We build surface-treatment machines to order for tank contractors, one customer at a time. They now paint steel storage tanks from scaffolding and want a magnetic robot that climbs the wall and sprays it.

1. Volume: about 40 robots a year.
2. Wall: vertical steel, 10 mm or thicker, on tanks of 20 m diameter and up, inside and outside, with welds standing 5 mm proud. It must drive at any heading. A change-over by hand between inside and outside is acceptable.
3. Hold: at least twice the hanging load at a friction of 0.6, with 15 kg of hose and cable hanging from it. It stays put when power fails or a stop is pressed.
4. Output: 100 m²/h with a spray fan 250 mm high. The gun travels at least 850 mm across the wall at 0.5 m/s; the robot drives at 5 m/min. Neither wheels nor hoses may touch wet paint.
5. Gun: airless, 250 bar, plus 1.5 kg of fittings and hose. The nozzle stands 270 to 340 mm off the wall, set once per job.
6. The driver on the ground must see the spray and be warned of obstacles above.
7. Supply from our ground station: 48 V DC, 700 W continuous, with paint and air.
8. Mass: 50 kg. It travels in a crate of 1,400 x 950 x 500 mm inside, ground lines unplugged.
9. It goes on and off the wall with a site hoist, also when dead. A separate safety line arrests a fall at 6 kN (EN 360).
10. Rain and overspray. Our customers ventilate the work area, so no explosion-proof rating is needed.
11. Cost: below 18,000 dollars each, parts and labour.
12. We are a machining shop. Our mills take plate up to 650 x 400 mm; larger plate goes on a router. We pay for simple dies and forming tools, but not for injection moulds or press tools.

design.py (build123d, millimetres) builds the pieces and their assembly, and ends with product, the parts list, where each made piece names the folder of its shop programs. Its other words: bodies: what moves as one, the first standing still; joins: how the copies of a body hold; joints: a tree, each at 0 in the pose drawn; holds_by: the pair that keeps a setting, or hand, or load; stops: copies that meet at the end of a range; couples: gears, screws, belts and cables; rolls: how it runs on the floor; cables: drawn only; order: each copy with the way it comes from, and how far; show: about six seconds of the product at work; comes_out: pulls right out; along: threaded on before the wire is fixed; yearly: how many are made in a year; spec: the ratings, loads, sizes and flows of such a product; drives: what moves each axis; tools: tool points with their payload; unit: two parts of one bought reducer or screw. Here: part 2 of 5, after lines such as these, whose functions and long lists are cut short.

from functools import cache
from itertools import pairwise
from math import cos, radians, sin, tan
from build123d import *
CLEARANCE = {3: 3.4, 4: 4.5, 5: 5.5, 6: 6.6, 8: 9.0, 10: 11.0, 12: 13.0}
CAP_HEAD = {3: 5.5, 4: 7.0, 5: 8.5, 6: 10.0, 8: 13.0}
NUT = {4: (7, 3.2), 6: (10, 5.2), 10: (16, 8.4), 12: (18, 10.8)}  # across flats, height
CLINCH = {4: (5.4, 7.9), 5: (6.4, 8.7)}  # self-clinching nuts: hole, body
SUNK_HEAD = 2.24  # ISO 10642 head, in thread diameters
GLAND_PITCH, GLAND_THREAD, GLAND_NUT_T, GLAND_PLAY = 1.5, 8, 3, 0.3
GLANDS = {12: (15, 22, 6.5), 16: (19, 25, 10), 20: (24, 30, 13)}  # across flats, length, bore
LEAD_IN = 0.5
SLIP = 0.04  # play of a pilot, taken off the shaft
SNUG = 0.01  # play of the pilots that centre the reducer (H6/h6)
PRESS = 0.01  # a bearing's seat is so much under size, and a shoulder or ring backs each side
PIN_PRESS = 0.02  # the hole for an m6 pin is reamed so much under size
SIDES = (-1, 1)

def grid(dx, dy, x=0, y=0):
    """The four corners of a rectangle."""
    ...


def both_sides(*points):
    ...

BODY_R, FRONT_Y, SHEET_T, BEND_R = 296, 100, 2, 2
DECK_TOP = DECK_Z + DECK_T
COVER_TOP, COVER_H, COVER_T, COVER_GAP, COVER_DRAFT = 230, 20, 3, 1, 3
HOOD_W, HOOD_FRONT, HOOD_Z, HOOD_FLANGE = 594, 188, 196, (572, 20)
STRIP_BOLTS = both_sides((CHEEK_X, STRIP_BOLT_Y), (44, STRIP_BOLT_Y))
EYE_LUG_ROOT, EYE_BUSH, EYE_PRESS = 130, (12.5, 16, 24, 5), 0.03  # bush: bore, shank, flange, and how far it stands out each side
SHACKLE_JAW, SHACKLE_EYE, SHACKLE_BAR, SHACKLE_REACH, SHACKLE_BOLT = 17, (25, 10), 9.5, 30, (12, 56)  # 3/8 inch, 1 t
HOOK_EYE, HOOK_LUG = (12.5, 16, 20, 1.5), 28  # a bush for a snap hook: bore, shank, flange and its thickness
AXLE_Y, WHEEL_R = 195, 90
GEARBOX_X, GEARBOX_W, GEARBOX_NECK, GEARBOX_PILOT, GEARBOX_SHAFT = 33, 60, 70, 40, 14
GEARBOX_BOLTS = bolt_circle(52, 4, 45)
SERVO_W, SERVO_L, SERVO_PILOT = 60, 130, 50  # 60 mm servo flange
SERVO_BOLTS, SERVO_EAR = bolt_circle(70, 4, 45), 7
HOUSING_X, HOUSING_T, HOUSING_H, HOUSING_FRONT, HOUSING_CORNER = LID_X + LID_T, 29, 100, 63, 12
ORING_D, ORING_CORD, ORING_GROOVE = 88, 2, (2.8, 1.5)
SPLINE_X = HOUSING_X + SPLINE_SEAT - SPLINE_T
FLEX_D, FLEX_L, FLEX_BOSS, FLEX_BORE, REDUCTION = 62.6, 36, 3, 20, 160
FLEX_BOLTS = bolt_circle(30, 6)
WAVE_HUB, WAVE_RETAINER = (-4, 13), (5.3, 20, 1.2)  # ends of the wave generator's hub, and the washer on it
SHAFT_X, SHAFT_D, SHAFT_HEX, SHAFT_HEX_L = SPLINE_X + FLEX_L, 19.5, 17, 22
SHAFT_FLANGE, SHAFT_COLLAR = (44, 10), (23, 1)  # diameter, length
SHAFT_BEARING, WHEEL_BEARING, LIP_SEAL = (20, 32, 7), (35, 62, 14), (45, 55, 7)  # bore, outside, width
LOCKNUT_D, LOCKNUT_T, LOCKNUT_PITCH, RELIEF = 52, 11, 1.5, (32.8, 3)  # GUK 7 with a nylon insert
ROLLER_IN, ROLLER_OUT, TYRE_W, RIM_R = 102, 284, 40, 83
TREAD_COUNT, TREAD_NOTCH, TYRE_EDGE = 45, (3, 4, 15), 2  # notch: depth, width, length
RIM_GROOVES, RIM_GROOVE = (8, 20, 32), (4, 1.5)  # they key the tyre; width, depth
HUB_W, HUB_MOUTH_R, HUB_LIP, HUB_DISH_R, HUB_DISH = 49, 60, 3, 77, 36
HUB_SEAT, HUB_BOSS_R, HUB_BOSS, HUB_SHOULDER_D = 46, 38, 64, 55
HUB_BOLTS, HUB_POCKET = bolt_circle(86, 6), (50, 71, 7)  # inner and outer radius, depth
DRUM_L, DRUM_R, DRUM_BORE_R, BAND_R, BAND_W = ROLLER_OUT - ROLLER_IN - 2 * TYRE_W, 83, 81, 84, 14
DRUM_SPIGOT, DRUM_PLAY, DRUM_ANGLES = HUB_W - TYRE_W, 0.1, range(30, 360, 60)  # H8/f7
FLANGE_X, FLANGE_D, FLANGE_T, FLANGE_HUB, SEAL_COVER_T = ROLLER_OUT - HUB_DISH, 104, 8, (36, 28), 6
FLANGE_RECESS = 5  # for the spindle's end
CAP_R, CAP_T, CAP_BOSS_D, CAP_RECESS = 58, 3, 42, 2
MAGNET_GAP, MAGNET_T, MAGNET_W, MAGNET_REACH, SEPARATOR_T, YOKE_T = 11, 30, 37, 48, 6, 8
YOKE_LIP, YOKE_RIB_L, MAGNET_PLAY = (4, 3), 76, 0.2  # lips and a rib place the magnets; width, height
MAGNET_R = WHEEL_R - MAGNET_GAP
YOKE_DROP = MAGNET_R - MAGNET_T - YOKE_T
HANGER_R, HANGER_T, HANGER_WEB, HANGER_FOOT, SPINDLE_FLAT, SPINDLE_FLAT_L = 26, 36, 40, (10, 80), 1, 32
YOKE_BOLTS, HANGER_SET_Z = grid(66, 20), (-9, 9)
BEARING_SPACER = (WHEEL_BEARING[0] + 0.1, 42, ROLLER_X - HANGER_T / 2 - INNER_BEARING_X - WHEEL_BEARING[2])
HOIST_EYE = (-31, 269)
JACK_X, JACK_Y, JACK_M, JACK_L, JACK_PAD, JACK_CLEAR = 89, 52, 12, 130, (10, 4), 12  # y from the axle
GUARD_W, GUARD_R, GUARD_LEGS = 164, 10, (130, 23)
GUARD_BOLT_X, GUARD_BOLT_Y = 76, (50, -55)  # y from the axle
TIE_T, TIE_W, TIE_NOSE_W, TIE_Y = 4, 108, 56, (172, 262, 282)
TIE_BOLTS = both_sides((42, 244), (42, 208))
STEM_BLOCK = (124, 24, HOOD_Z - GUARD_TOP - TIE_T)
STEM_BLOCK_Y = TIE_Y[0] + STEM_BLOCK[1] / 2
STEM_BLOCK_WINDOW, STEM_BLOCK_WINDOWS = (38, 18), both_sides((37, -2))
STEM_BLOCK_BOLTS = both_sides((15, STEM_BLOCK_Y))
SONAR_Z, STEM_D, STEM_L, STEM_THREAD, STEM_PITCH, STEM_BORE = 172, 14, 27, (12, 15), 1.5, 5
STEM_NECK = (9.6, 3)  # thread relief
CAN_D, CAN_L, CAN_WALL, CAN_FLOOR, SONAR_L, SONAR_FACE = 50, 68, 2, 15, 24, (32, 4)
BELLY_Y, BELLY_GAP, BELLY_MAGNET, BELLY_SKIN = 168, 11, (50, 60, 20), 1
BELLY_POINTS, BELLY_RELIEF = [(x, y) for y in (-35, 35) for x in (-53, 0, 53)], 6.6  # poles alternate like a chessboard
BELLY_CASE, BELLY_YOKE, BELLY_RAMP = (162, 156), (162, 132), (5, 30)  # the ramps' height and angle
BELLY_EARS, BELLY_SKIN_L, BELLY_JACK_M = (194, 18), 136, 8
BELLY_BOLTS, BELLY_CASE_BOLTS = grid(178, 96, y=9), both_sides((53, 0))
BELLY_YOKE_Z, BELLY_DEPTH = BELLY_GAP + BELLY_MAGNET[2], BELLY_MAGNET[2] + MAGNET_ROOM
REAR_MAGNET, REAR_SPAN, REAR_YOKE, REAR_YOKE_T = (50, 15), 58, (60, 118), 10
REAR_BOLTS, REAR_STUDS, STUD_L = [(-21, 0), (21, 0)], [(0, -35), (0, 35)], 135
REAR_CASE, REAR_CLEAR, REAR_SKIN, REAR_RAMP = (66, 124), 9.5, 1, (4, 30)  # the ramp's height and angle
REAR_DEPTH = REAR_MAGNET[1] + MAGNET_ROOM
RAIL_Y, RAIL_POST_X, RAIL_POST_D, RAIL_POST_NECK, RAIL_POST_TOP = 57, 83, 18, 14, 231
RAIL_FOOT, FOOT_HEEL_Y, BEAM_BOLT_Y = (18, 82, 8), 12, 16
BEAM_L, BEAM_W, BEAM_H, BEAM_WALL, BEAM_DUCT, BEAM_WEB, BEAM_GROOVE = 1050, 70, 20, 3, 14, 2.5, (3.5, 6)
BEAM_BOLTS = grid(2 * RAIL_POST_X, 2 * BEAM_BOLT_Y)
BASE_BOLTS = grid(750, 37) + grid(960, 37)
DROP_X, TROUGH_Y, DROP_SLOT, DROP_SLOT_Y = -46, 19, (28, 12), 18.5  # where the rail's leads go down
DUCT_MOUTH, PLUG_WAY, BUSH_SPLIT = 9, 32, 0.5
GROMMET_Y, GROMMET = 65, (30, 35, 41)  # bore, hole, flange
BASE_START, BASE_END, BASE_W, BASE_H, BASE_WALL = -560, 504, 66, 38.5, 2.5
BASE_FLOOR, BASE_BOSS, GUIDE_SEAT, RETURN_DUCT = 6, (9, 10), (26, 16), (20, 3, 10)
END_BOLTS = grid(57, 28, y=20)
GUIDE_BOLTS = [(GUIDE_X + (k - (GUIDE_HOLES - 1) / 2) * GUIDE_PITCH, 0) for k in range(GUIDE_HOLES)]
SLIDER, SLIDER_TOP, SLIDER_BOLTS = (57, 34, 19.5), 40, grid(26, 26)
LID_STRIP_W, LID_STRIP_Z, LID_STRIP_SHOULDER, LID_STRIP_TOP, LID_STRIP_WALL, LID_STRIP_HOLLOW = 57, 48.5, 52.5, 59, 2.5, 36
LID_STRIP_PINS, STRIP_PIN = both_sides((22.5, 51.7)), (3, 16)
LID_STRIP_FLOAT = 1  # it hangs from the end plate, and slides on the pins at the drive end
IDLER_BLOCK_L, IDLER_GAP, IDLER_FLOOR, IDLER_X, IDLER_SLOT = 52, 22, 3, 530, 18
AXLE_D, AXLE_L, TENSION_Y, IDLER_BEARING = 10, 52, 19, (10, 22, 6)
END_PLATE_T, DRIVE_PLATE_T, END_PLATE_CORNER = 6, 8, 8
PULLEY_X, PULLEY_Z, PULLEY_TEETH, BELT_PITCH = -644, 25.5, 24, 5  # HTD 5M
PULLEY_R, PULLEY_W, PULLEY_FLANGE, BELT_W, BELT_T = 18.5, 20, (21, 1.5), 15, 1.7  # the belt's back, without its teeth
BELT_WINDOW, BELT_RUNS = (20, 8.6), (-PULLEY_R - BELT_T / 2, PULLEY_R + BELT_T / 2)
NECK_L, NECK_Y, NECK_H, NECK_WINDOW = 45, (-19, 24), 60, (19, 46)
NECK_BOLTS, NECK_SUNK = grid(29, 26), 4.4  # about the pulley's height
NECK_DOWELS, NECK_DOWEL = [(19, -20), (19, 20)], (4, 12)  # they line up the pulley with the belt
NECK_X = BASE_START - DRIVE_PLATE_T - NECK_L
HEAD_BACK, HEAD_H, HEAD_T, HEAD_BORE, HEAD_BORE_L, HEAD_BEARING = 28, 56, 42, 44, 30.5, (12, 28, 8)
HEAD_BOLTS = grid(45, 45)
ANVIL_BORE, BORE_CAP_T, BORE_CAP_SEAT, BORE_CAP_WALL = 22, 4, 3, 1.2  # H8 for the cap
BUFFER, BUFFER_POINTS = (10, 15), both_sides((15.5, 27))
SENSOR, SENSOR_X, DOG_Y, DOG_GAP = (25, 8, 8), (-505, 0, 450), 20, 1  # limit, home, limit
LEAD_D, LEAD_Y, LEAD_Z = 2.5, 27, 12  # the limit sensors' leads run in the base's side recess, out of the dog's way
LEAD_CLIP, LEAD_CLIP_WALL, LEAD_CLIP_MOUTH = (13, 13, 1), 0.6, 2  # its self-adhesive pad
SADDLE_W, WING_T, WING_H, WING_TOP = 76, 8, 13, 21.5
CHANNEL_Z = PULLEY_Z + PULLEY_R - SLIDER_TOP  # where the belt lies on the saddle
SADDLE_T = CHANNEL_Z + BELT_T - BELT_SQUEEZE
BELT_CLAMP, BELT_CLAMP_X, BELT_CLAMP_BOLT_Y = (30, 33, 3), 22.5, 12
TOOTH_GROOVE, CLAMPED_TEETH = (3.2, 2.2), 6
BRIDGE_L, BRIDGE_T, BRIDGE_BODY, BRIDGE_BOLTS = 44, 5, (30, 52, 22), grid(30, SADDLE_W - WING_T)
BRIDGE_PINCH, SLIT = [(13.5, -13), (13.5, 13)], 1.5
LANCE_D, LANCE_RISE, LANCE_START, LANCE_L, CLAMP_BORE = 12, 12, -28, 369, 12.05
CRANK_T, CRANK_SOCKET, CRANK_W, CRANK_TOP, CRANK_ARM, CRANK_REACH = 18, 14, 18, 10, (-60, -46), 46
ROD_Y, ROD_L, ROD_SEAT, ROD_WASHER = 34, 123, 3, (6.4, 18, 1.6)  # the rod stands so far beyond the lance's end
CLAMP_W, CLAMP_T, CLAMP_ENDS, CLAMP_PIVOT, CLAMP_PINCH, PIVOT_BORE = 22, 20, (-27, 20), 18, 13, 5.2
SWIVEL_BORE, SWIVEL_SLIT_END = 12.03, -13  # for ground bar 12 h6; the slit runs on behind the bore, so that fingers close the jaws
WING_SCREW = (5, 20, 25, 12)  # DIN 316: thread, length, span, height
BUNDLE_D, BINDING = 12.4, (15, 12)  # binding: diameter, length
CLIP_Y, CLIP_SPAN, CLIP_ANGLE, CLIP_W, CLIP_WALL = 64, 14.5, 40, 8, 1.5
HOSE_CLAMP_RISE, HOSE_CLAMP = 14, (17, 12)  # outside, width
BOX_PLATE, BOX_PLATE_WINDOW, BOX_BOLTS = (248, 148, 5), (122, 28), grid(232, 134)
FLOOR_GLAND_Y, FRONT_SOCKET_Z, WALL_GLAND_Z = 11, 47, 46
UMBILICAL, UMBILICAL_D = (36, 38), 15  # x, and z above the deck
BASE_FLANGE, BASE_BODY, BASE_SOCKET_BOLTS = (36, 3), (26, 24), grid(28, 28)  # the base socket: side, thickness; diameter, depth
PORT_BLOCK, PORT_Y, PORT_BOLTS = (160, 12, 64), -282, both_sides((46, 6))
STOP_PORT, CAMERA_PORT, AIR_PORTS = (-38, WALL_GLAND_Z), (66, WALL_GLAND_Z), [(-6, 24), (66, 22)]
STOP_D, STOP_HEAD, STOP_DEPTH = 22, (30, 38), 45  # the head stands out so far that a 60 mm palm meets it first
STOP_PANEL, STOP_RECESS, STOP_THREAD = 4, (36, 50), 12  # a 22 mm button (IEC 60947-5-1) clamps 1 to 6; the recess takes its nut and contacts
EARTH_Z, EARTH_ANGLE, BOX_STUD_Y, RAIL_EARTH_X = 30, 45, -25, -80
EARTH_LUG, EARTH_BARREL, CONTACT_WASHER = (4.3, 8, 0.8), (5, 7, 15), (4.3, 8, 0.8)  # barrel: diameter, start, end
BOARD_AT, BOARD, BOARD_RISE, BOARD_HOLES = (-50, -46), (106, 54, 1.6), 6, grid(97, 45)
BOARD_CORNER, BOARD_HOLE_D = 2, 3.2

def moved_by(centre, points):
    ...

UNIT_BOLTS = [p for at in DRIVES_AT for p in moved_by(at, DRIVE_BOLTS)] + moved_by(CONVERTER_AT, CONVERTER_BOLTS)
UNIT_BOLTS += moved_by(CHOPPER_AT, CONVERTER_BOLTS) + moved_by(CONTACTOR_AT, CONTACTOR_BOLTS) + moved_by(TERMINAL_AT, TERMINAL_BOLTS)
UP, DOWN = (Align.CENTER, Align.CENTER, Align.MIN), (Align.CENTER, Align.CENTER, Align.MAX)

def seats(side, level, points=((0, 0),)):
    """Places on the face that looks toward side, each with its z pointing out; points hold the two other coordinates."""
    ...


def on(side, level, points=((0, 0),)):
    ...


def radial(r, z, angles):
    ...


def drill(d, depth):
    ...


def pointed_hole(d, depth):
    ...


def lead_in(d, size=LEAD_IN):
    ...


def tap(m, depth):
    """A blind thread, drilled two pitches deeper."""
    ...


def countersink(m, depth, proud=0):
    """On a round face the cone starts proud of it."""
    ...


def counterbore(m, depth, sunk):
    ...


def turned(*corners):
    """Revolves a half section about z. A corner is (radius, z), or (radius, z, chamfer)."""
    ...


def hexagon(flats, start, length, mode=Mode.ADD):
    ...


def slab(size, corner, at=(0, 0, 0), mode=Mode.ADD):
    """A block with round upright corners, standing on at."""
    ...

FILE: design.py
def make_drive_shaft():
    (flange_d, flange_t), journal = SHAFT_FLANGE, (SHAFT_BEARING[0] + PRESS) / 2
    collar, start = flange_t + SHAFT_COLLAR[1], FLANGE_X + FLANGE_RECESS - SHAFT_X
    pilot, end = (FLEX_BORE - SNUG) / 2, start + SHAFT_HEX_L
    with BuildPart() as shaft:
        turned((0, -FLEX_BOSS), (pilot, -FLEX_BOSS, LEAD_IN), (pilot, 0), (flange_d / 2, 0, LEAD_IN), (flange_d / 2, flange_t, LEAD_IN),
               (SHAFT_COLLAR[0] / 2, flange_t), (SHAFT_COLLAR[0] / 2, collar), (journal, collar), (journal, collar + SHAFT_BEARING[2] + 1),
               (SHAFT_D / 2, collar + SHAFT_BEARING[2] + 2), (SHAFT_D / 2, end, 1), (0, end))
        with BuildSketch(Plane.XY.offset(start)):
            Circle(SHAFT_D)
            RegularPolygon((SHAFT_HEX - SLIP) / 2, 6, major_radius=False, mode=Mode.SUBTRACT)
        extrude(amount=SHAFT_HEX_L, mode=Mode.SUBTRACT)
        with on("-Z", 0, FLEX_BOLTS):
            drill(6, flange_t)  # M6
        with on("+Z", end):
            tap(8, 18)
    return shaft.part


def rim_keys(mode):
    """The grooves in the hub's rim, which the tyre fills."""
    width, depth = RIM_GROOVE
    with BuildSketch(Plane.XZ) as grooves:
        with Locations(*[(RIM_R - depth / 2, z) for z in RIM_GROOVES]):
            Rectangle(depth, width)
    revolve(grooves.sketch, Axis.Z, mode=mode)


def make_wheel_hub():
    spigot, seat, seat_end = DRUM_BORE_R - DRUM_PLAY / 2, WHEEL_BEARING[1] / 2 - PRESS, HUB_SEAT + WHEEL_BEARING[2]
    with BuildPart() as hub:
        turned((HUB_MOUTH_R, 0, LEAD_IN), (RIM_R, 0), (RIM_R, TYRE_W), (spigot, TYRE_W), (spigot, HUB_W, LEAD_IN), (HUB_BOSS_R, HUB_W),
               (HUB_BOSS_R, HUB_BOSS, 1), (HUB_SHOULDER_D / 2, HUB_BOSS), (HUB_SHOULDER_D / 2, seat_end), (seat, seat_end), (seat, HUB_DISH, LEAD_IN),
               (HUB_DISH_R, HUB_DISH), (HUB_DISH_R, HUB_LIP), (HUB_MOUTH_R, HUB_LIP))
        rim_keys(Mode.SUBTRACT)
        with BuildSketch(Plane.XY.offset(HUB_W)):
            Circle(HUB_POCKET[1])
            Circle(HUB_POCKET[0], mode=Mode.SUBTRACT)
        extrude(amount=-HUB_POCKET[2], mode=Mode.SUBTRACT)
        with on("-Z", HUB_DISH, HUB_BOLTS):
            drill(6, HUB_W - HUB_DISH)  # M6
        with Locations(*radial(DRUM_BORE_R, TYRE_W + DRUM_SPIGOT / 2, DRUM_ANGLES)):
            tap(3, 6)
    return hub.part


def make_tyre():
    depth, width, length = TREAD_NOTCH
    with BuildPart() as tyre:
        turned((RIM_R, 0), (WHEEL_R, 0, TYRE_EDGE), (WHEEL_R, TYRE_W, TYRE_EDGE), (RIM_R, TYRE_W))
        rim_keys(Mode.ADD)
        for z, stagger in ((0, 0), (TYRE_W - length, 180 / TREAD_COUNT)):
            with Locations((0, 0, z)), PolarLocations(WHEEL_R, TREAD_COUNT, 4 + stagger):
                Box(2 * depth, width, length, align=UP, mode=Mode.SUBTRACT)
    return tyre.part


def drum_seats(r=BAND_R):
    return [seat for z in (DRUM_SPIGOT / 2, DRUM_L - DRUM_SPIGOT / 2) for seat in radial(r, z, DRUM_ANGLES)]


def make_drum():
    ramp = 2 * (BAND_R - DRUM_R)
    with BuildPart() as drum:
        turned((DRUM_BORE_R, 0), (BAND_R, 0, 0.3), (BAND_R, BAND_W), (DRUM_R, BAND_W + ramp), (DRUM_R, DRUM_L - BAND_W - ramp), (BAND_R, DRUM_L - BAND_W),
               (BAND_R, DRUM_L, 0.3), (DRUM_BORE_R, DRUM_L))
        with Locations(*drum_seats(BAND_R + 0.2)):
            countersink(3, BAND_R - DRUM_BORE_R + 0.5, 0.2)
    return drum.part


def make_bearing_spacer():
    bore, outside, length = BEARING_SPACER
    with BuildPart() as spacer:
        turned((bore / 2, 0, LEAD_IN), (outside / 2, 0), (outside / 2, length), (bore / 2, length, LEAD_IN))
    return spacer.part


def make_seal_cover():
    pilot, reach, seat = (WHEEL_BEARING[1] - 2 * SLIP) / 2, HUB_SEAT - HUB_DISH, SEAL_COVER_T - LIP_SEAL[2]
    with BuildPart() as cover:
        turned((HUB_SHOULDER_D / 2, -reach), (pilot, -reach, LEAD_IN), (pilot, 0), (FLANGE_D / 2, 0), (FLANGE_D / 2, SEAL_COVER_T, LEAD_IN),
               (LIP_SEAL[1] / 2, SEAL_COVER_T, LEAD_IN), (LIP_SEAL[1] / 2, seat), (LIP_SEAL[0] / 2 + 2, seat),
               (LIP_SEAL[0] / 2 + 2, seat - 3), (HUB_SHOULDER_D / 2, seat - 3))
        with on("+Z", SEAL_COVER_T, HUB_BOLTS):
            countersink(6, SEAL_COVER_T)
    return cover.part


def make_drive_flange():
    pilot, reach, (hub_d, hub_l) = (WHEEL_BEARING[1] - 2 * SLIP) / 2, HUB_SEAT - HUB_DISH, FLANGE_HUB
    with BuildPart() as flange:
        turned((HUB_SHOULDER_D / 2, -reach), (pilot, -reach, LEAD_IN), (pilot, 0), (FLANGE_D / 2, 0), (FLANGE_D / 2, FLANGE_T, LEAD_IN),
               (hub_d / 2, FLANGE_T), (hub_d / 2, hub_l, LEAD_IN), (SHAFT_HEX / 2 - 1, hub_l), (SHAFT_HEX / 2 - 1, FLANGE_RECESS),
               (HUB_SHOULDER_D / 2, FLANGE_RECESS))
        hexagon(SHAFT_HEX, 0, hub_l, Mode.SUBTRACT)
        with on("+Z", FLANGE_T, HUB_BOLTS):
            drill(CLEARANCE[6], FLANGE_T)
    return flange.part


def make_hub_cap():
    height, recess_r, sunk = HUB_DISH - FLANGE_HUB[1], FLANGE_HUB[0] / 2 + 0.1, (SUNK_HEAD * 8 - CLEARANCE[8]) / 2
    with BuildPart() as cap:
        turned((CLEARANCE[8] / 2, 0), (recess_r, 0), (recess_r, -CAP_RECESS), (CAP_BOSS_D / 2, -CAP_RECESS), (CAP_BOSS_D / 2, height - CAP_T),
               (CAP_R, height - CAP_T), (CAP_R, height, 1), (CLEARANCE[8] / 2, height, sunk))
    return cap.part


def make_magnet_hanger():
    """x points at the wall."""
    with BuildPart() as hanger:
        with BuildSketch() as outline:
            Circle(HANGER_R)
            Rectangle(YOKE_DROP, HANGER_WEB, align=(Align.MIN, Align.CENTER))
            with Locations((YOKE_DROP, 0)):
                Rectangle(*HANGER_FOOT, align=(Align.MAX, Align.CENTER))
            roots = outline.vertices().filter_by(lambda v: v.X > 1 and abs(v.Y) < HANGER_R + 1)
            fillet(roots, 6.2)
        extrude(amount=HANGER_T / 2, both=True)
        with on("+Z", HANGER_T / 2):
            drill(WHEEL_BEARING[0] + SLIP, HANGER_T)
            lead_in(WHEEL_BEARING[0] + SLIP)
        with on("+X", YOKE_DROP, YOKE_BOLTS):
            drill(CLEARANCE[6], HANGER_FOOT[0])
        with on("+Y", HANGER_R, [(0, z) for z in HANGER_SET_Z]):
            drill(8, HANGER_R / 2)  # M8
    return hanger.part


def make_magnet_yoke():
    """Each magnet slides in from its side, between the lips, as far as the rib."""
    (lip_w, lip_h), width = YOKE_LIP, 2 * MAGNET_W + SEPARATOR_T
    with BuildPart() as yoke:
        slab((2 * (MAGNET_REACH + lip_w), width, YOKE_T + lip_h), 2)
        with Locations((0, 0, YOKE_T)):
            Box(2 * MAGNET_REACH + MAGNET_PLAY, width, lip_h, align=UP, mode=Mode.SUBTRACT)
            Box(YOKE_RIB_L, SEPARATOR_T, lip_h, align=UP)
        with on("+Z", YOKE_T, YOKE_BOLTS):
            drill(6, YOKE_T)  # M6
    return yoke.part


def loaf(thickness):
    """A magnet's section, flat behind and round toward the wall."""
    with BuildSketch() as section:
        Circle(MAGNET_R)
        with Locations((MAGNET_R - MAGNET_T, 0)):
            Rectangle(MAGNET_T + 1, 2 * MAGNET_REACH, align=(Align.MIN, Align.CENTER), mode=Mode.INTERSECT)
    extrude(section.sketch, thickness / 2, both=True)


def make_drive_magnet():
    with BuildPart() as magnet:
        loaf(MAGNET_W)
    return magnet.part


def make_separator():
    with BuildPart() as separator:
        loaf(SEPARATOR_T)
        with Locations((MAGNET_R - MAGNET_T, 0, 0)):  # it straddles the yoke's rib
            Box(2 * (YOKE_LIP[1] + MAGNET_PLAY), YOKE_RIB_L + 2 * MAGNET_PLAY, SEPARATOR_T, mode=Mode.SUBTRACT)
    return separator.part


def make_axle_guard():
    """The origin is on the axle."""
    front, half = HOUSING_FRONT, HOUSING_H / 2
    top_end, bottom_end = (front - leg for leg in GUARD_LEGS)
    with BuildPart() as guard:
        with BuildSketch(Plane.YZ) as section:
            Polygon((top_end, half), (front, half), (front, -half), (bottom_end, -half), (bottom_end, -half - SHEET_T),
                    (front + SHEET_T, -half - SHEET_T), (front + SHEET_T, half + SHEET_T), (top_end, half + SHEET_T), align=None)
            fillet(section.vertices().group_by(Axis.X)[-2], GUARD_R)
            fillet(section.vertices().group_by(Axis.X)[-1], GUARD_R + SHEET_T)
        extrude(amount=GUARD_W / 2, both=True)
        with on("+Z", half + SHEET_T, both_sides(*[(GUARD_BOLT_X, y) for y in GUARD_BOLT_Y])):
            drill(CLEARANCE[5], SHEET_T)
        with on("-Z", -half - SHEET_T, both_sides((GUARD_BOLT_X, GUARD_BOLT_Y[0]))):
            drill(CLEARANCE[5], SHEET_T)
        with on("+Z", half + SHEET_T, moved_by((0, -AXLE_Y), TIE_BOLTS)):
            drill(CLINCH[5][0], SHEET_T)
    return guard.part


def make_tie_plate():
    back, shoulder, nose = TIE_Y
    with BuildPart() as plate:
        with BuildSketch() as outline:
            right = [(TIE_W / 2, back), (TIE_W / 2, shoulder), (TIE_NOSE_W / 2, nose)]
            Polygon(*right, *[(-x, y) for x, y in reversed(right)], align=None)
            fillet(outline.vertices(), 6)
            with Locations(HOIST_EYE):
                Circle(HOOK_LUG / 2)
        extrude(amount=TIE_T)
        with on("+Z", TIE_T, [HOIST_EYE]):
            drill(HOOK_EYE[1], TIE_T)
        with on("+Z", TIE_T, TIE_BOLTS):
            drill(CLEARANCE[5], TIE_T)
        with on("-Z", 0, STEM_BLOCK_BOLTS):
            countersink(4, TIE_T)
    return plate.part


def make_stem_block():
    """z points to the rear from its front face; the origin is on the stem's axis."""
    width, depth, height = STEM_BLOCK
    top = HOOD_Z - SONAR_Z
    with BuildPart() as block:
        with Locations((0, top - height / 2)):
            Box(width, height, depth, align=UP)
        for x, y in STEM_BLOCK_WINDOWS:
            slab((*STEM_BLOCK_WINDOW, depth), 6, (x, y, 0), Mode.SUBTRACT)
        with on("-Z", 0):
            drill(STEM_THREAD[0], depth)  # M12
        with on("-Y", top - height, [(x, depth / 2) for x, _ in STEM_BLOCK_BOLTS]):
            tap(4, 10)
        with on("+Y", top, [(x, STEM_BLOCK_Y + depth / 2 - y) for x, y in STRIP_BOLTS if abs(x) < width / 2]):
            tap(4, 12)
    return block.part


def make_sonar_stem():
    (m, length), bore, neck, relief = STEM_THREAD, STEM_BORE / 2, STEM_NECK[0] / 2, STEM_NECK[1]
    with BuildPart() as stem:
        turned((bore, -length), (m / 2, -length, 1), (m / 2, -relief), (neck, -relief), (neck, 0), (STEM_D / 2, 0), (STEM_D / 2, STEM_L),
               (neck, STEM_L), (neck, STEM_L + relief), (m / 2, STEM_L + relief), (m / 2, STEM_L + length, 1), (bore, STEM_L + length))
    return stem.part


def make_sonar_can():
    r, seat = CAN_D / 2, CAN_L - SONAR_L
    with BuildPart() as can:
        turned((STEM_THREAD[0] / 2, 0), (r, 0, 1.5), (r, CAN_L, LEAD_IN), (r - CAN_WALL, CAN_L, LEAD_IN), (r - CAN_WALL, seat),
               (r - CAN_WALL - 1, seat), (r - CAN_WALL - 1, CAN_FLOOR), (STEM_THREAD[0] / 2, CAN_FLOOR))
    return can.part

# ================================================================ belly and rear magnet units
def make_belly_yoke():
    with BuildPart() as yoke:
        with BuildSketch() as outline:
            Rectangle(*BELLY_YOKE)
            with Locations(*[(0, y) for x, y in BELLY_BOLTS if x > 0]):
                Rectangle(*BELLY_EARS)
            fillet(outline.vertices(), 4)
        extrude(amount=YOKE_T)
        for m, points in ((6, BELLY_BOLTS), (5, BELLY_CASE_BOLTS)):
            with on("+Z", YOKE_T, points):
                drill(CLEARANCE[m], YOKE_T)
        with on("+Z", YOKE_T, BELLY_POINTS):
            drill(BELLY_JACK_M, YOKE_T)  # M8, for the screw that lets each block down
    return yoke.part


def make_belly_case():
    """An open frame with a pocket for each magnet; the skin lies sunk between its two ramps."""
    (width, length, _), (rise, angle) = BELLY_MAGNET, BELLY_RAMP
    pocket, edge, under = (width + MAGNET_PLAY, length + MAGNET_PLAY), BELLY_CASE[1] / 2, -BELLY_DEPTH - BELLY_SKIN
    with BuildPart() as case:
        slab((*BELLY_CASE, -under), 3, (0, 0, under))
        with BuildSketch(Plane.YZ) as ramps:
            Polygon((edge - rise / tan(radians(angle)), under), (edge, under), (edge, under + rise), align=None)
            mirror(about=Plane.YZ)
        extrude(ramps.sketch, BELLY_CASE[0] / 2, both=True, mode=Mode.SUBTRACT)
        with Locations((0, 0, under)):
            Box(BELLY_CASE[0], BELLY_SKIN_L + 2 * MAGNET_PLAY, BELLY_SKIN, align=UP, mode=Mode.SUBTRACT)
        with BuildSketch():
            with Locations(*BELLY_POINTS):
                Rectangle(*pocket)
                with Locations(*grid(pocket[0] - BELLY_RELIEF, pocket[1])):  # relief for the blocks' corners
                    Circle(BELLY_RELIEF / 2)
        extrude(amount=under, mode=Mode.SUBTRACT)
        with on("+Z", 0, BELLY_CASE_BOLTS):
            tap(5, 10)
    return case.part


def make_belly_skin():
    with BuildPart() as skin:
        slab((BELLY_CASE[0], BELLY_SKIN_L, BELLY_SKIN), 1)
    return skin.part


def make_belly_magnet():
    with BuildPart() as magnet:
        slab(BELLY_MAGNET, 1)
    return magnet.part


def make_rear_case():
    d, (width, length), (rise, angle) = REAR_MAGNET[0], REAR_CASE, REAR_RAMP
    with BuildPart() as case:
        with BuildSketch():
            SlotOverall(length, width, rotation=90)
        extrude(amount=-REAR_DEPTH - REAR_SKIN)
        underside = case.faces().sort_by(Axis.Z)[0]
        chamfer(underside.edges(), rise / tan(radians(angle)), rise, reference=underside)
        with on("+Z", 0, [(0, side * REAR_SPAN / 2) for side in SIDES]):
            drill(d + MAGNET_PLAY, REAR_DEPTH)
            lead_in(d + MAGNET_PLAY)
        with on("+Z", 0, REAR_BOLTS):
            tap(5, 12)
    return case.part


def make_rear_yoke():
    with BuildPart() as yoke:
        with BuildSketch():
            SlotOverall(*reversed(REAR_YOKE), rotation=90)
        extrude(amount=REAR_YOKE_T)
        with on("+Z", REAR_YOKE_T, REAR_BOLTS):
            drill(CLEARANCE[5], REAR_YOKE_T)
        with on("+Z", REAR_YOKE_T, REAR_STUDS):
            drill(10, REAR_YOKE_T)  # M10
    return yoke.part


# ================================================================ cross rail
def make_rail_post():
    shoulder, top = COVER_TOP - COVER_T - DECK_TOP, RAIL_POST_TOP - DECK_TOP
    with BuildPart() as post:
        turned((0, 0), (RAIL_POST_D / 2, 0, LEAD_IN), (RAIL_POST_D / 2, shoulder), (RAIL_POST_NECK / 2, shoulder), (RAIL_POST_NECK / 2, top, LEAD_IN), (0, top))
        with Locations(*seats("-Z", 0), *seats("+Z", top)):
            tap(6, 16)
    return post.part


def make_rail_foot():
    """The origin is on the heel's screw."""
    width, length, height = RAIL_FOOT
    with BuildPart() as foot:
        slab(RAIL_FOOT, 4, (0, (length - width) / 2, 0))
        with on("+Z", height, [(0, 0), (0, RAIL_Y + BEAM_BOLT_Y - FOOT_HEEL_Y)]):
            drill(CLEARANCE[6], height)
        with on("+Z", height, [(0, RAIL_Y - BEAM_BOLT_Y - FOOT_HEEL_Y)]):
            drill(6, height)  # M6
    return foot.part


def beam_section():
    side_void = BEAM_W / 2 - BEAM_GROOVE[0] - BEAM_DUCT / 2 - 2 * BEAM_WEB
    with BuildSketch() as section:
        with Locations((0, BEAM_H / 2)):
            RectangleRounded(BEAM_W, BEAM_H, 1.5)
            RectangleRounded(BEAM_DUCT, BEAM_H - 2 * BEAM_WALL, 0.5, mode=Mode.SUBTRACT)
            with Locations(*both_sides(((BEAM_DUCT + side_void) / 2 + BEAM_WEB, 0))):
                RectangleRounded(side_void, BEAM_H - 2 * BEAM_WALL, 0.5, mode=Mode.SUBTRACT)
            with Locations(*both_sides((BEAM_W / 2, 0))):
                RectangleRounded(2 * BEAM_GROOVE[0], BEAM_GROOVE[1], 0.5, mode=Mode.SUBTRACT)
    return section.sketch


def make_rail_beam():
    with BuildPart() as beam:
        extrude(Plane.YZ * beam_section(), BEAM_L / 2, both=True)
        for points, m, access, screw_face, driver_face in ((BEAM_BOLTS, 6, 11.5, ("-Z", 0), ("+Z", BEAM_H)), (BASE_BOLTS, 5, 10, ("+Z", BEAM_H), ("-Z", 0))):
            with on(*screw_face, points):
                drill(CLEARANCE[m], BEAM_WALL)
            with on(*driver_face, points):
                drill(access, BEAM_WALL)
        with Locations((DROP_X, 0, BEAM_H)):  # the duct's mouth, which the rail's base closes
            Box(BEAM_L / 2 + DROP_X, DUCT_MOUTH, BEAM_WALL, align=(Align.MAX, Align.CENTER, Align.MAX), mode=Mode.SUBTRACT)
        with on("+Z", BEAM_H, [(DROP_X, GROMMET_Y - RAIL_Y)]):
            drill(PLUG_WAY, BEAM_H)
    return beam.part


def base_section():
    edge, (boss_w, boss_h), (seat_w, seat_h) = BASE_W / 2, BASE_BOSS, GUIDE_SEAT
    duct_w, duct_low, duct_high = RETURN_DUCT
    right = [(edge, 0), (edge, BASE_H), (edge - boss_w, BASE_H), (edge - boss_w, BASE_H - boss_w), (edge - BASE_WALL, BASE_H - boss_w),
             (edge - BASE_WALL, boss_h), (edge - boss_w, boss_h), (edge - boss_w, BASE_FLOOR), (seat_w / 2, BASE_FLOOR), (seat_w / 2, seat_h)]
    with BuildSketch() as section:
        Polygon(*right, *[(-y, z) for y, z in reversed(right)], align=None)
        with Locations((0, (duct_low + duct_high) / 2)):
            Rectangle(duct_w, duct_high - duct_low, mode=Mode.SUBTRACT)
        fillet(section.vertices(), 0.5)
    return section.sketch


def make_rail_base():
    with BuildPart() as base:
        extrude(Plane.YZ.offset(BASE_START) * base_section(), BASE_END - BASE_START, dir=(1, 0, 0))
        with on("+Z", GUIDE_SEAT[1], GUIDE_BOLTS):
            drill(4, GUIDE_SEAT[1] - RETURN_DUCT[2])  # M4
        with on("+Z", BASE_FLOOR, BASE_BOLTS):
            drill(5, BASE_FLOOR)  # M5
        with on("+Z", BASE_FLOOR, [(x, TROUGH_Y) for x in SENSOR_X]):
            drill(3, BASE_FLOOR)  # M3
        with on("+Z", BASE_FLOOR, [(RAIL_EARTH_X, TROUGH_Y)]):
            drill(4, BASE_FLOOR)  # M4
        with Locations(*seats("-X", BASE_START, END_BOLTS), *seats("+X", BASE_END, END_BOLTS)):
            tap(4, 14)
        with BuildSketch():
            with Locations((DROP_X, DROP_SLOT_Y)):
                SlotOverall(*DROP_SLOT)
        extrude(amount=GUIDE_SEAT[1], mode=Mode.SUBTRACT)
    return base.part


def strip_section():
    edge, hollow = LID_STRIP_W / 2, LID_STRIP_HOLLOW / 2
    rise = LID_STRIP_TOP - LID_STRIP_SHOULDER
    crown = (edge**2 + rise**2) / (2 * rise)
    with BuildSketch() as section:
        with Locations((0, LID_STRIP_TOP - crown)):
            Circle(crown)
        with Locations((0, LID_STRIP_Z)):
            Rectangle(2 * edge, crown, align=(Align.CENTER, Align.MIN), mode=Mode.INTERSECT)
        with BuildSketch(mode=Mode.SUBTRACT):
            with Locations((0, LID_STRIP_TOP - crown)):
                Circle(crown - LID_STRIP_WALL)
            Rectangle(2 * hollow, 2 * crown, mode=Mode.INTERSECT)
        fillet(section.vertices(), 1)
    return section.sketch


def make_rail_strip():
    start, end = BASE_START + LID_STRIP_FLOAT, BASE_END + IDLER_BLOCK_L
    with BuildPart() as strip:
        extrude(Plane.YZ.offset(start) * strip_section(), end - start, dir=(1, 0, 0))
        with on("-X", start, LID_STRIP_PINS):
            pointed_hole(STRIP_PIN[0] + 0.1, 9)
        with on("+X", end, LID_STRIP_PINS):
            tap(3, 8)
    return strip.part


def end_plate(thickness):
    """The outline that both ends of the rail share, in the rail's y and z."""
    with BuildSketch() as outline:
        Rectangle(BASE_W, LID_STRIP_TOP, align=(Align.CENTER, Align.MIN))
        fillet(outline.vertices().group_by(Axis.Y)[-1], END_PLATE_CORNER)
    extrude(outline.sketch, thickness)
    with on("+Z", thickness, END_BOLTS):
        drill(CLEARANCE[4], thickness)


def make_end_plate():
    with BuildPart() as plate:
        end_plate(END_PLATE_T)
        with on("+Z", END_PLATE_T, LID_STRIP_PINS):
            drill(CLEARANCE[3], END_PLATE_T)
        with on("+Z", END_PLATE_T, both_sides((TENSION_Y, PULLEY_Z))):
            drill(CLEARANCE[4], END_PLATE_T)
    return plate.part


def make_drive_plate():
    with BuildPart() as plate:
        end_plate(DRIVE_PLATE_T)
        for run in BELT_RUNS:
            slab((*BELT_WINDOW, DRIVE_PLATE_T), 4.2, (0, PULLEY_Z + run, 0), Mode.SUBTRACT)
        with on("+Z", DRIVE_PLATE_T, moved_by((0, PULLEY_Z), NECK_BOLTS)):
            counterbore(4, DRIVE_PLATE_T, NECK_SUNK)
        with on("+Z", DRIVE_PLATE_T, BUFFER_POINTS):
            drill(4, DRIVE_PLATE_T)  # M4
        with on("+Z", DRIVE_PLATE_T, LID_STRIP_PINS):
            drill(STRIP_PIN[0] - PIN_PRESS, DRIVE_PLATE_T)
        with on("+Z", DRIVE_PLATE_T, moved_by((0, PULLEY_Z), NECK_DOWELS)):
            drill(NECK_DOWEL[0] + SLIP, DRIVE_PLATE_T)
    return plate.part


def make_neck():
    """Drawn in the rail's y and z, about the pulley's height."""
    with BuildPart() as neck:
        slab((NECK_Y[1] - NECK_Y[0], NECK_H, NECK_L), 2, (sum(NECK_Y) / 2, 0, 0))
        slab((*NECK_WINDOW, NECK_L), 4.5, mode=Mode.SUBTRACT)
        with on("+Z", NECK_L, NECK_BOLTS):
            drill(CLEARANCE[4], NECK_L)
        with Locations(*seats("-Z", 0, NECK_DOWELS), *seats("+Z", NECK_L, NECK_DOWELS)):
            drill(NECK_DOWEL[0] - PIN_PRESS, NECK_DOWEL[1] / 2 + 2)
    return neck.part


def make_pulley_block():
    """z is the pulley's axis, and points at the motor from the face that carries it."""
    front, seat_end = NECK_X - PULLEY_X, HEAD_BORE_L + HEAD_BEARING[2]
    with BuildPart() as block:
        slab((front + HEAD_BACK, HEAD_H, HEAD_T), 2, ((front - HEAD_BACK) / 2, 0, -HEAD_T))
        drill(HEAD_BORE, HEAD_BORE_L)
        lead_in(HEAD_BORE)
        drill(HEAD_BEARING[1] - PRESS, seat_end)
        with on("+Z", -HEAD_BORE_L):
            lead_in(HEAD_BEARING[1] - PRESS)
        with on("-Z", -HEAD_T):
            drill(ANVIL_BORE, HEAD_T - seat_end)
            lead_in(ANVIL_BORE)
        with on("+Z", 0, HEAD_BOLTS):
            tap(4, 8)
        with on("+X", front, [(z, y + NECK_Y[0]) for y, z in NECK_BOLTS]):
            tap(4, 8)
        with on("+X", front, [(z, NECK_Y[0] - y) for y, z in NECK_DOWELS]):
            drill(NECK_DOWEL[0] + SLIP, NECK_DOWEL[1] / 2 + 2)
        with BuildSketch(Plane.YZ):
            with Locations(*[(run, NECK_Y[0]) for run in BELT_RUNS]):
                RectangleRounded(*reversed(BELT_WINDOW), 4.2)
        extrude(amount=front, mode=Mode.SUBTRACT)
    return block.part


def make_idler_block():
    """x = 0 is the face that meets the rail's base."""
    with BuildPart() as block:
        Box(IDLER_BLOCK_L, BASE_W, BASE_H, align=(Align.MIN, Align.CENTER, Align.MIN))
        with Locations((0, 0, IDLER_FLOOR)):
            Box(IDLER_BLOCK_L, IDLER_GAP, BASE_H, align=(Align.MIN, Align.CENTER, Align.MIN), mode=Mode.SUBTRACT)
        with BuildSketch(Plane.XZ):
            with Locations((IDLER_X - BASE_END, PULLEY_Z)):
                SlotOverall(IDLER_SLOT, AXLE_D)
        extrude(amount=BASE_W / 2, both=True, mode=Mode.SUBTRACT)
        with on("+X", IDLER_BLOCK_L, END_BOLTS):
            drill(CLEARANCE[4], IDLER_BLOCK_L)
        with on("+X", IDLER_BLOCK_L, both_sides((TENSION_Y, PULLEY_Z))):
            drill(CLEARANCE[4], IDLER_BLOCK_L / 2)
        with on("-X", 0, BUFFER_POINTS):
            tap(4, 8)
    return block.part


def make_idler_axle():
    r, half = (AXLE_D - SLIP) / 2, AXLE_L / 2
    with BuildPart() as axle:
        turned((0, -half), (r, -half, LEAD_IN), (r, half, LEAD_IN), (0, half))
        with on("+X", AXLE_D / 2, [(0, side * TENSION_Y) for side in SIDES]):
            drill(4, AXLE_D)  # M4
    return axle.part


# ================================================================ carriage and lance
def make_saddle():
    with BuildPart() as saddle:
        Box(SADDLE_W, SADDLE_W, SADDLE_T, align=UP)
        with Locations(*[(0, side * (SADDLE_W - WING_T) / 2) for side in SIDES]):
            Box(SADDLE_W, WING_T, WING_H, align=UP)
            Box(BRIDGE_L, WING_T, WING_TOP, align=UP)
        with Locations((0, 0, CHANNEL_Z)):
            Box(SADDLE_W, BELT_W + 0.5, SADDLE_T, align=UP, mode=Mode.SUBTRACT)
        with BuildSketch(Plane.XY.offset(CHANNEL_Z)):  # grooves that take the belt's teeth
            with Locations(*both_sides((BELT_CLAMP_X, 0))), GridLocations(BELT_PITCH, 0, CLAMPED_TEETH, 1):
                SlotOverall(BELT_W + 0.5, TOOTH_GROOVE[0], rotation=90)
        extrude(amount=-TOOTH_GROOVE[1], mode=Mode.SUBTRACT)
        with on("+Z", SADDLE_T, SLIDER_BOLTS):
            countersink(4, SADDLE_T)
        with on("+Z", SADDLE_T, grid(2 * BELT_CLAMP_X, 2 * BELT_CLAMP_BOLT_Y)):
            drill(3, SADDLE_T)  # M3
        with on("+Z", SADDLE_T, [(0, DOG_Y)]):
            drill(5, SADDLE_T)  # M5
        with on("+Z", WING_TOP, BRIDGE_BOLTS):
            tap(4, 10)
    return saddle.part


def make_belt_clamp():
    with BuildPart() as clamp:
        slab(BELT_CLAMP, 2)
        with on("+Z", BELT_CLAMP[2], [(0, side * BELT_CLAMP_BOLT_Y) for side in SIDES]):
            countersink(3, BELT_CLAMP[2])
    return clamp.part


def make_bridge():
    width, length, height = BRIDGE_BODY
    with BuildPart() as bridge:
        slab((BRIDGE_L, SADDLE_W, BRIDGE_T), 3)
        slab(BRIDGE_BODY, 3, (width / 2 - 10, 0, 0))
        with on("+Y", SADDLE_W / 2, [(0, LANCE_RISE)]):
            drill(CLAMP_BORE, SADDLE_W)
        with Locations((0, 0, LANCE_RISE)):
            Box(width, length, SLIT, align=(Align.MIN, Align.CENTER, Align.CENTER), mode=Mode.SUBTRACT)
        with on("+Z", height, BRIDGE_PINCH):
            drill(CLEARANCE[5], height - LANCE_RISE)
            drill(5, height)  # M5
        with on("+Z", height, [(BRIDGE_PINCH[0][0], 0)]):  # for the hose clamp
            tap(5, 6.5)
        with on("+Z", BRIDGE_T, BRIDGE_BOLTS):
            drill(CLEARANCE[4], BRIDGE_T)
    return bridge.part


def make_lance():
    with BuildPart() as lance:
        turned((0, 0), (LANCE_D / 2, 0, LEAD_IN), (LANCE_D / 2, LANCE_L, LEAD_IN), (0, LANCE_L))
        with on("+Y", LANCE_D / 2, [(0, LANCE_L - CRANK_SOCKET / 2)]):
            drill(5, LANCE_D)  # M5
    return lance.part


def make_lance_crank():
    """Drawn in the robot's y and z, from the lance's end."""
    back, front, (low, high) = -CRANK_SOCKET, CRANK_W - CRANK_SOCKET, CRANK_ARM
    with BuildPart() as crank:
        with BuildSketch() as outline:
            Polygon((back, CRANK_TOP), (back, low), (CRANK_REACH, low), (CRANK_REACH, high), (front, high), (front, CRANK_TOP), align=None)
            fillet(outline.vertices().filter_by(lambda v: v.Y < 0), 4.5)
        extrude(amount=CRANK_T / 2, both=True)
        with on("-X", back):
            drill(CLAMP_BORE, CRANK_SOCKET)
            lead_in(CLAMP_BORE)
        with on("+Y", CRANK_TOP, [(back / 2, 0)]):
            drill(CLEARANCE[5], CRANK_TOP)
        with on("+Y", high, [(ROD_Y, 0)]):
            drill(CLAMP_BORE, ROD_SEAT)
            drill(CLEARANCE[6], high - low)
    return crank.part


def make_gun_rod():
    with BuildPart() as rod:
        turned((0, 0), (LANCE_D / 2, 0, LEAD_IN), (LANCE_D / 2, ROD_L, LEAD_IN), (0, ROD_L))
        with Locations(*seats("-Z", 0), *seats("+Z", ROD_L)):
            tap(6, 16)
    return rod.part


def make_swivel_clamp():
    """Grips a 12 mm bar along z, and carries a pivot along x."""
    back, front = CLAMP_ENDS
    with BuildPart() as clamp:
        slab((CLAMP_W, front - back, CLAMP_T), 2, (0, (front + back) / 2, -CLAMP_T / 2))
        with on("+Z", CLAMP_T / 2):
            drill(SWIVEL_BORE, CLAMP_T)
            lead_in(SWIVEL_BORE)
        with Locations((0, SWIVEL_SLIT_END, 0)):
            Box(SLIT, front - SWIVEL_SLIT_END, CLAMP_T, align=(Align.CENTER, Align.MIN, Align.CENTER), mode=Mode.SUBTRACT)
        with on("+X", CLAMP_W / 2, [(CLAMP_PINCH, 0)]):
            drill(CLEARANCE[5], CLAMP_W / 2)
            drill(5, CLAMP_W)  # M5
        with on("+X", CLAMP_W / 2, [(-CLAMP_PIVOT, 0)]):
            drill(PIVOT_BORE, CLAMP_W)
    return clamp.part


# ================================================================ electrics
def make_box_plate():
    with BuildPart() as plate:
        slab(BOX_PLATE, 4)
        slab((*BOX_PLATE_WINDOW, BOX_PLATE[2]), 4, (0, FLOOR_GLAND_Y, 0), Mode.SUBTRACT)
        with on("+Z", BOX_PLATE[2], BOX_BOLTS):
            drill(CLEARANCE[5], BOX_PLATE[2])
        with on("+Z", BOX_PLATE[2], UNIT_BOLTS + moved_by(BOARD_AT, BOARD_HOLES)):
            drill(3, BOX_PLATE[2])  # M3
    return plate.part


def make_port_block():
    """z points to the rear from its outer face, and y = 0 stands on the deck."""
    width, depth, height = PORT_BLOCK
    with BuildPart() as block:
        Box(width, height, depth, align=(Align.CENTER, Align.MIN, Align.MAX))
        for d, at in ((BASE_BODY[0], UMBILICAL), (STOP_D, STOP_PORT)):
            with on("+Z", 0, [at]):
                drill(d + GLAND_PLAY, depth)
        slab((*STOP_RECESS, depth - STOP_PANEL), 6.5, (*STOP_PORT, -depth), Mode.SUBTRACT)
        with on("+Z", 0, moved_by(UMBILICAL, BASE_SOCKET_BOLTS)):
            tap(3, 8)
        with on("+Z", 0, [CAMERA_PORT, *AIR_PORTS]):
            drill(12, depth)  # M12 x 1.5
        with on("-Y", 0, [(x, -y) for x, y in PORT_BOLTS]):
            tap(5, 12)
    return block.part


def make_controller_board():
    with BuildPart() as board:
        slab(BOARD, BOARD_CORNER)
        with on("+Z", BOARD[2], BOARD_HOLES):
            drill(BOARD_HOLE_D, BOARD[2])
    return board.part


# ================================================================ standard parts
@cache
def make_screw(name):
    """A socket screw by its standard's name, such as "ISO4762 M4x12"; the origin is on the face that bears."""
    standard, size = name.split(" M")
    m, length = (int(v) for v in size.split("x"))
    r, tip = m / 2, min(0.12 * m, 0.6)
    top, key, head = {
        "ISO4762": (m, 0.8 * m, [(r, 0), (CAP_HEAD.get(m, 0) / 2, 0), (CAP_HEAD.get(m, 0) / 2, m, 0.1 * m)]),
        "ISO7380": (0.55 * m, 0.6 * m, [(r, 0), (0.95 * m, 0), (0.95 * m, 0.08 * m), (0.86 * m, 0.22 * m), (0.65 * m, 0.42 * m), (0.38 * m, 0.55 * m)]),
        "ISO10642": (0, 0.6 * m, [(r, r - SUNK_HEAD * r), (SUNK_HEAD * r, 0)]),
        "ISO4026": (0, 0.5 * m, [(r, 0)]),
        "ROD": (0, 0, [(r, 0)]),
    }[standard]
    with BuildPart() as screw:
        turned((0, -length), (r, -length, tip), *head, (0, top))
        if key:
            hexagon(key, top, -0.4 * m, Mode.SUBTRACT)
    return screw.part


def make_nut(m, flats, height, collar=0):
    with BuildPart() as nut:
        hexagon(flats, 0, height)
        if collar:  # nylon insert
            Cylinder(0.46 * flats, height + collar, align=UP)
        with on("-Z", 0):
            drill(m, height + collar)
    return nut.part


def make_ring(bore, outside, width):
    with BuildPart() as ring:
        turned((bore / 2, 0), (outside / 2, 0), (outside / 2, width), (bore / 2, width))
    return ring.part


def make_disc(d, thickness):
    with BuildPart() as disc:
        turned((0, 0), (d / 2, 0, 0.2), (d / 2, thickness, 0.2), (0, thickness))
    return disc.part


def make_pin(d, length):
    with BuildPart() as pin:
        turned((0, 0), (d / 2, 0, d / 10), (d / 2, length, d / 10), (0, length))
    return pin.part


def make_clinch_nut(m, shank, body):
    with BuildPart() as nut:
        turned((m / 2, -0.9), (shank / 2, -0.9), (shank / 2, 0), (body / 2, 0), (body / 2, 2), (m / 2, 2))
    return nut.part


def make_inner_ring(bore, outside, width):
    shoulder = bore / 2 + 0.16 * (outside - bore)
    with BuildPart() as ring:
        turned((bore / 2, 0, 0.3), (shoulder, 0), (shoulder, width), (bore / 2, width, 0.3))
    return ring.part


def make_outer_ring(bore, outside, width):
    """With its balls and seals."""
    shoulder = bore / 2 + 0.16 * (outside - bore) + 0.2
    with BuildPart() as ring:
        turned((shoulder, 0), (outside / 2, 0, 0.3), (outside / 2, width, 0.3), (shoulder, width))
    return ring.part


def make_locknut():
    bore, face, body = WHEEL_BEARING[0] / 2, 21.5, 8
    with BuildPart() as nut:
        turned((bore, 0), (face, 0), (LOCKNUT_D / 2, 2.5), (LOCKNUT_D / 2, body), (face + 1, body), (face + 1, LOCKNUT_T, 1), (bore, LOCKNUT_T))
        with PolarLocations(LOCKNUT_D / 2, 4):
            Box(5, 5, body, align=UP, mode=Mode.SUBTRACT)
    return nut.part


def make_jack_screw():
    """A socket thrust screw; the origin is on its top."""
    (pad_d, pad_l), r = JACK_PAD, JACK_M / 2
    with BuildPart() as screw:
        turned((0, -JACK_L), (pad_d / 2, -JACK_L, LEAD_IN), (pad_d / 2, pad_l - JACK_L), (r, pad_l - JACK_L, LEAD_IN), (r, 0, 1), (0, 0))
        hexagon(6, 0, -8, Mode.SUBTRACT)
    return screw.part


def make_lip_seal():
    lip, r, width = LIP_SEAL[0] / 2, LIP_SEAL[1] / 2, LIP_SEAL[2]
    with BuildPart() as seal:
        turned((r - 1.5, 0), (r + 0.1, 0), (r + 0.1, width), (lip + 1, width), (lip - 0.1, 2), (lip + 0.5, 1), (lip + 2, 1), (lip + 2, width - 1.5), (r - 1.5, width - 1.5))
    return seal.part


def make_o_ring():
    with BuildPart() as ring:
        Torus((ORING_D + ORING_CORD) / 2, ORING_CORD / 2)
    return ring.part


def make_gland(m):
    flats, length, bore = GLANDS[m]
    dome = 0.555 * flats
    with BuildPart() as gland:
        turned((0, -GLAND_THREAD), (m / 2, -GLAND_THREAD), (m / 2, 0), (0.4 * flats, 0), (0.4 * flats, 5.5), (dome, 5.5), (dome, length - 6), (0.4 * flats, length), (0, length))
        hexagon(flats, 0, 3.5)
        with on("+Z", length):
            drill(bore, length + GLAND_THREAD)
    return gland.part


def make_gland_nut(m):
    return make_nut(m, GLANDS[m][0], GLAND_NUT_T)


def make_earth_lug():
    """A crimped ring terminal; its wire leaves along x."""
    (bore, outside, t), (d, start, end) = EARTH_LUG, EARTH_BARREL
    with BuildPart() as lug:
        with BuildSketch():
            Circle(outside / 2)
            Rectangle(start + 2, d - 1, align=(Align.MIN, Align.CENTER))
            Circle(bore / 2, mode=Mode.SUBTRACT)
        extrude(amount=t)
        with on("+X", start, [(0, d / 2 + 0.1)]):
            Cylinder(d / 2, end - start, align=UP)
    return lug.part


def make_grommet(size, wall):
    bore, hole, flange = (d / 2 for d in size)
    with BuildPart() as grommet:
        turned((bore, -2), (flange - 1.5, -2), (flange - 1.5, 0), (hole, 0), (hole, wall), (flange, wall), (flange, wall + 2, 1), (bore, wall + 2, 1))
    return grommet.part


def make_bore_cap():
    """A cup, drawn as far over its bore as its rubber is squeezed; the origin is at the bore's mouth."""
    r, rim, top = ANVIL_BORE / 2 + 0.1, -BORE_CAP_SEAT, BORE_CAP_T - BORE_CAP_SEAT
    with BuildPart() as cap:
        turned((0, rim), (r, rim, 0.3), (r, top, 0.3), (0, top))
        with on("-Z", rim):
            drill(ANVIL_BORE - 2 * BORE_CAP_WALL, BORE_CAP_T - BORE_CAP_WALL)
    return cap.part


def make_duct_bush():
    with BuildPart() as bush:
        slab((BEAM_DUCT + 0.06, BEAM_DUCT + 0.06, 20), 0.5, (0, 0, -20))
        slab((BEAM_DUCT + 3, BEAM_DUCT + 3, 1.5), 2)
        slab((BEAM_DUCT - 2, BEAM_DUCT - 2, 21.5), 1, (0, 0, -20), Mode.SUBTRACT)
        Box(BEAM_DUCT, BUSH_SPLIT, BEAM_W, align=(Align.MIN, Align.CENTER, Align.CENTER), mode=Mode.SUBTRACT)
    return bush.part


def make_clinch_stud(m, length):
    with BuildPart() as stud:
        turned((0, 0), (m / 2, 0), (m / 2, length, 0.1 * m), (0, length))
    return stud.part


def make_shackle():
    """The origin is midway between its jaws; it pulls along y."""
    eye_d, eye_t = SHACKLE_EYE
    r = (SHACKLE_JAW + eye_t) / 2
    with BuildPart() as shackle:
        with BuildLine(Plane.YZ) as path:
            Line((0, -r), (SHACKLE_REACH, -r))
            CenterArc((SHACKLE_REACH, 0), r, -90, 180)
            Line((SHACKLE_REACH, r), (0, r))
        with BuildSketch(Plane(origin=(0, 0, -r), z_dir=(0, 1, 0))):
            Circle(SHACKLE_BAR / 2)
        sweep(path=path.line)
        with Locations(*[(0, 0, side * r) for side in SIDES]):
            Cylinder(eye_d / 2, eye_t)
            Cylinder(EYE_BUSH[0] / 2, eye_t, mode=Mode.SUBTRACT)
    return shackle.part


def make_shackle_bolt():
    m, length = SHACKLE_BOLT
    with BuildPart() as bolt:
        turned((0, -length), (m / 2, -length, 1), (m / 2, 0), (0, 0))
        hexagon(NUT[m][0], 0, 7.5)
    return bolt.part


def make_wing_screw():
    m, length, span, height = WING_SCREW
    with BuildPart() as screw:
        turned((0, -length), (m / 2, -length, 0.6), (m / 2, 0), (5.5, 0), (4, 6.5), (0, 6.5))
        with BuildSketch(Plane.XZ) as wings:
            right = [(4, 1), (span / 2, height / 2), (span / 2, height), (span / 4, height), (2, height / 2)]
            Polygon(*right, *[(-x, z) for x, z in reversed(right)], align=None)
            fillet(wings.vertices().filter_by(lambda v: abs(v.X) > 5), 2.5)
        extrude(amount=1.25, both=True)
    return screw.part


def make_hose_clamp():
    """It stands on its stud, with its bore along y."""
    outside, width = HOSE_CLAMP
    with BuildPart() as clamp:
        hexagon(8, 0, HOSE_CLAMP_RISE - BUNDLE_D / 2 - 1)
        Cylinder(2.5, 5, align=DOWN)
        with on("+Y", 0, [(0, HOSE_CLAMP_RISE)]):
            Cylinder(outside / 2, width)
            Cylinder(BUNDLE_D / 2, width, mode=Mode.SUBTRACT)
    return clamp.part

def make_hose_clip():
    """One eye grips the lance, on z, and the other the hoses."""
    with BuildPart() as clip:
        with BuildSketch():
            Rectangle(CLIP_SPAN, CLIP_W, align=(Align.MIN, Align.CENTER))
            for x, d in ((0, LANCE_D), (CLIP_SPAN, BUNDLE_D)):
                with Locations((x, 0)):
                    Circle(d / 2 + CLIP_WALL)
                    Circle(d / 2, mode=Mode.SUBTRACT)
        extrude(amount=CLIP_W / 2, both=True)
    return clip.part


def make_lead_clip():
    """The lead runs along x through the origin, and the pad sticks to a wall on the +y side."""
    (length, height, t), wall_y, r = LEAD_CLIP, BASE_W / 2 - BASE_WALL - LEAD_Y, LEAD_D / 2
    with BuildPart() as clip:
        with BuildSketch(Plane.YZ):
            with Locations((wall_y, -r)):
                Rectangle(t, height, align=(Align.MAX, Align.MIN))
            Rectangle(wall_y, LEAD_D, align=(Align.MIN, Align.CENTER))
            Circle(r + LEAD_CLIP_WALL)
            Circle(r, mode=Mode.SUBTRACT)
            Rectangle(LEAD_CLIP_MOUTH, LEAD_D, align=(Align.CENTER, Align.MIN), mode=Mode.SUBTRACT)
        extrude(amount=length / 2, both=True)
    return clip.part


def make_buffer():
    with BuildPart() as buffer:
        turned((0, -6), (2, -6), (2, 0), (BUFFER[0] / 2, 0), (BUFFER[0] / 2, BUFFER[1], 1), (0, BUFFER[1]))
    return buffer.part


def make_board_spacer():
    with BuildPart() as spacer:
        hexagon(5.5, 0, BOARD_RISE)
        Cylinder(1.5, 4, align=DOWN)
        with on("+Z", BOARD_RISE):
            drill(3, BOARD_RISE - 0.5)
    return spacer.part


# ================================================================ bought units
def make_gearbox_case():
    """Right-angle gearbox; the origin is where its axes cross, output along z, input from -x."""
    half = GEARBOX_W / 2
    with BuildPart() as case:
        slab((GEARBOX_W, GEARBOX_W, GEARBOX_W), 4, (0, 0, -half))
        Cylinder((GEARBOX_PILOT - SNUG) / 2, half + 3, align=UP)
        with on("-X", -GEARBOX_NECK):
            Cylinder(half - 4, GEARBOX_NECK - half, align=DOWN)
            Box(SERVO_W, SERVO_W, 12, align=DOWN)
            drill(SERVO_PILOT, 3.5)
            drill(24.2, GEARBOX_NECK)
            with Locations(*SERVO_BOLTS):
                drill(5, 12)
        Box(44, 44, 44, mode=Mode.SUBTRACT)
        with on("+Z", half + 3):
            drill(17.2, half)
        with on("+Z", half, GEARBOX_BOLTS):
            drill(5, 7.8)
    return case.part


def make_gearbox_output():
    shoulder = SPLINE_X + WAVE_HUB[0] - GEARBOX_X
    with BuildPart() as shaft:
        turned((0, 12.5), (12, 12.5), (20, 20.5), (20, 21.8), (8.5, 21.8), (8.5, shoulder), (GEARBOX_SHAFT / 2, shoulder),
               (GEARBOX_SHAFT / 2, shoulder + 16.5, LEAD_IN), (0, shoulder + 16.5))
        with Locations((GEARBOX_SHAFT / 2, 0, shoulder + 1)):
            Box(4, 5, 14, align=UP)  # DIN 6885 key
        with on("+Z", shoulder + 16.5):
            drill(5, 12)
    return shaft.part


def make_gearbox_input():
    with BuildPart() as shaft:
        turned((0, 12.5), (12, 12.5), (20, 20.5), (20, 21.8), (12, 21.8), (12, GEARBOX_NECK - 5), (0, GEARBOX_NECK - 5))
        with on("+Z", GEARBOX_NECK - 5):
            drill(GEARBOX_SHAFT, 26)
            with Locations((GEARBOX_SHAFT / 2, 0)):
                Box(4.6, 5, 26, align=DOWN, mode=Mode.SUBTRACT)
    return shaft.part
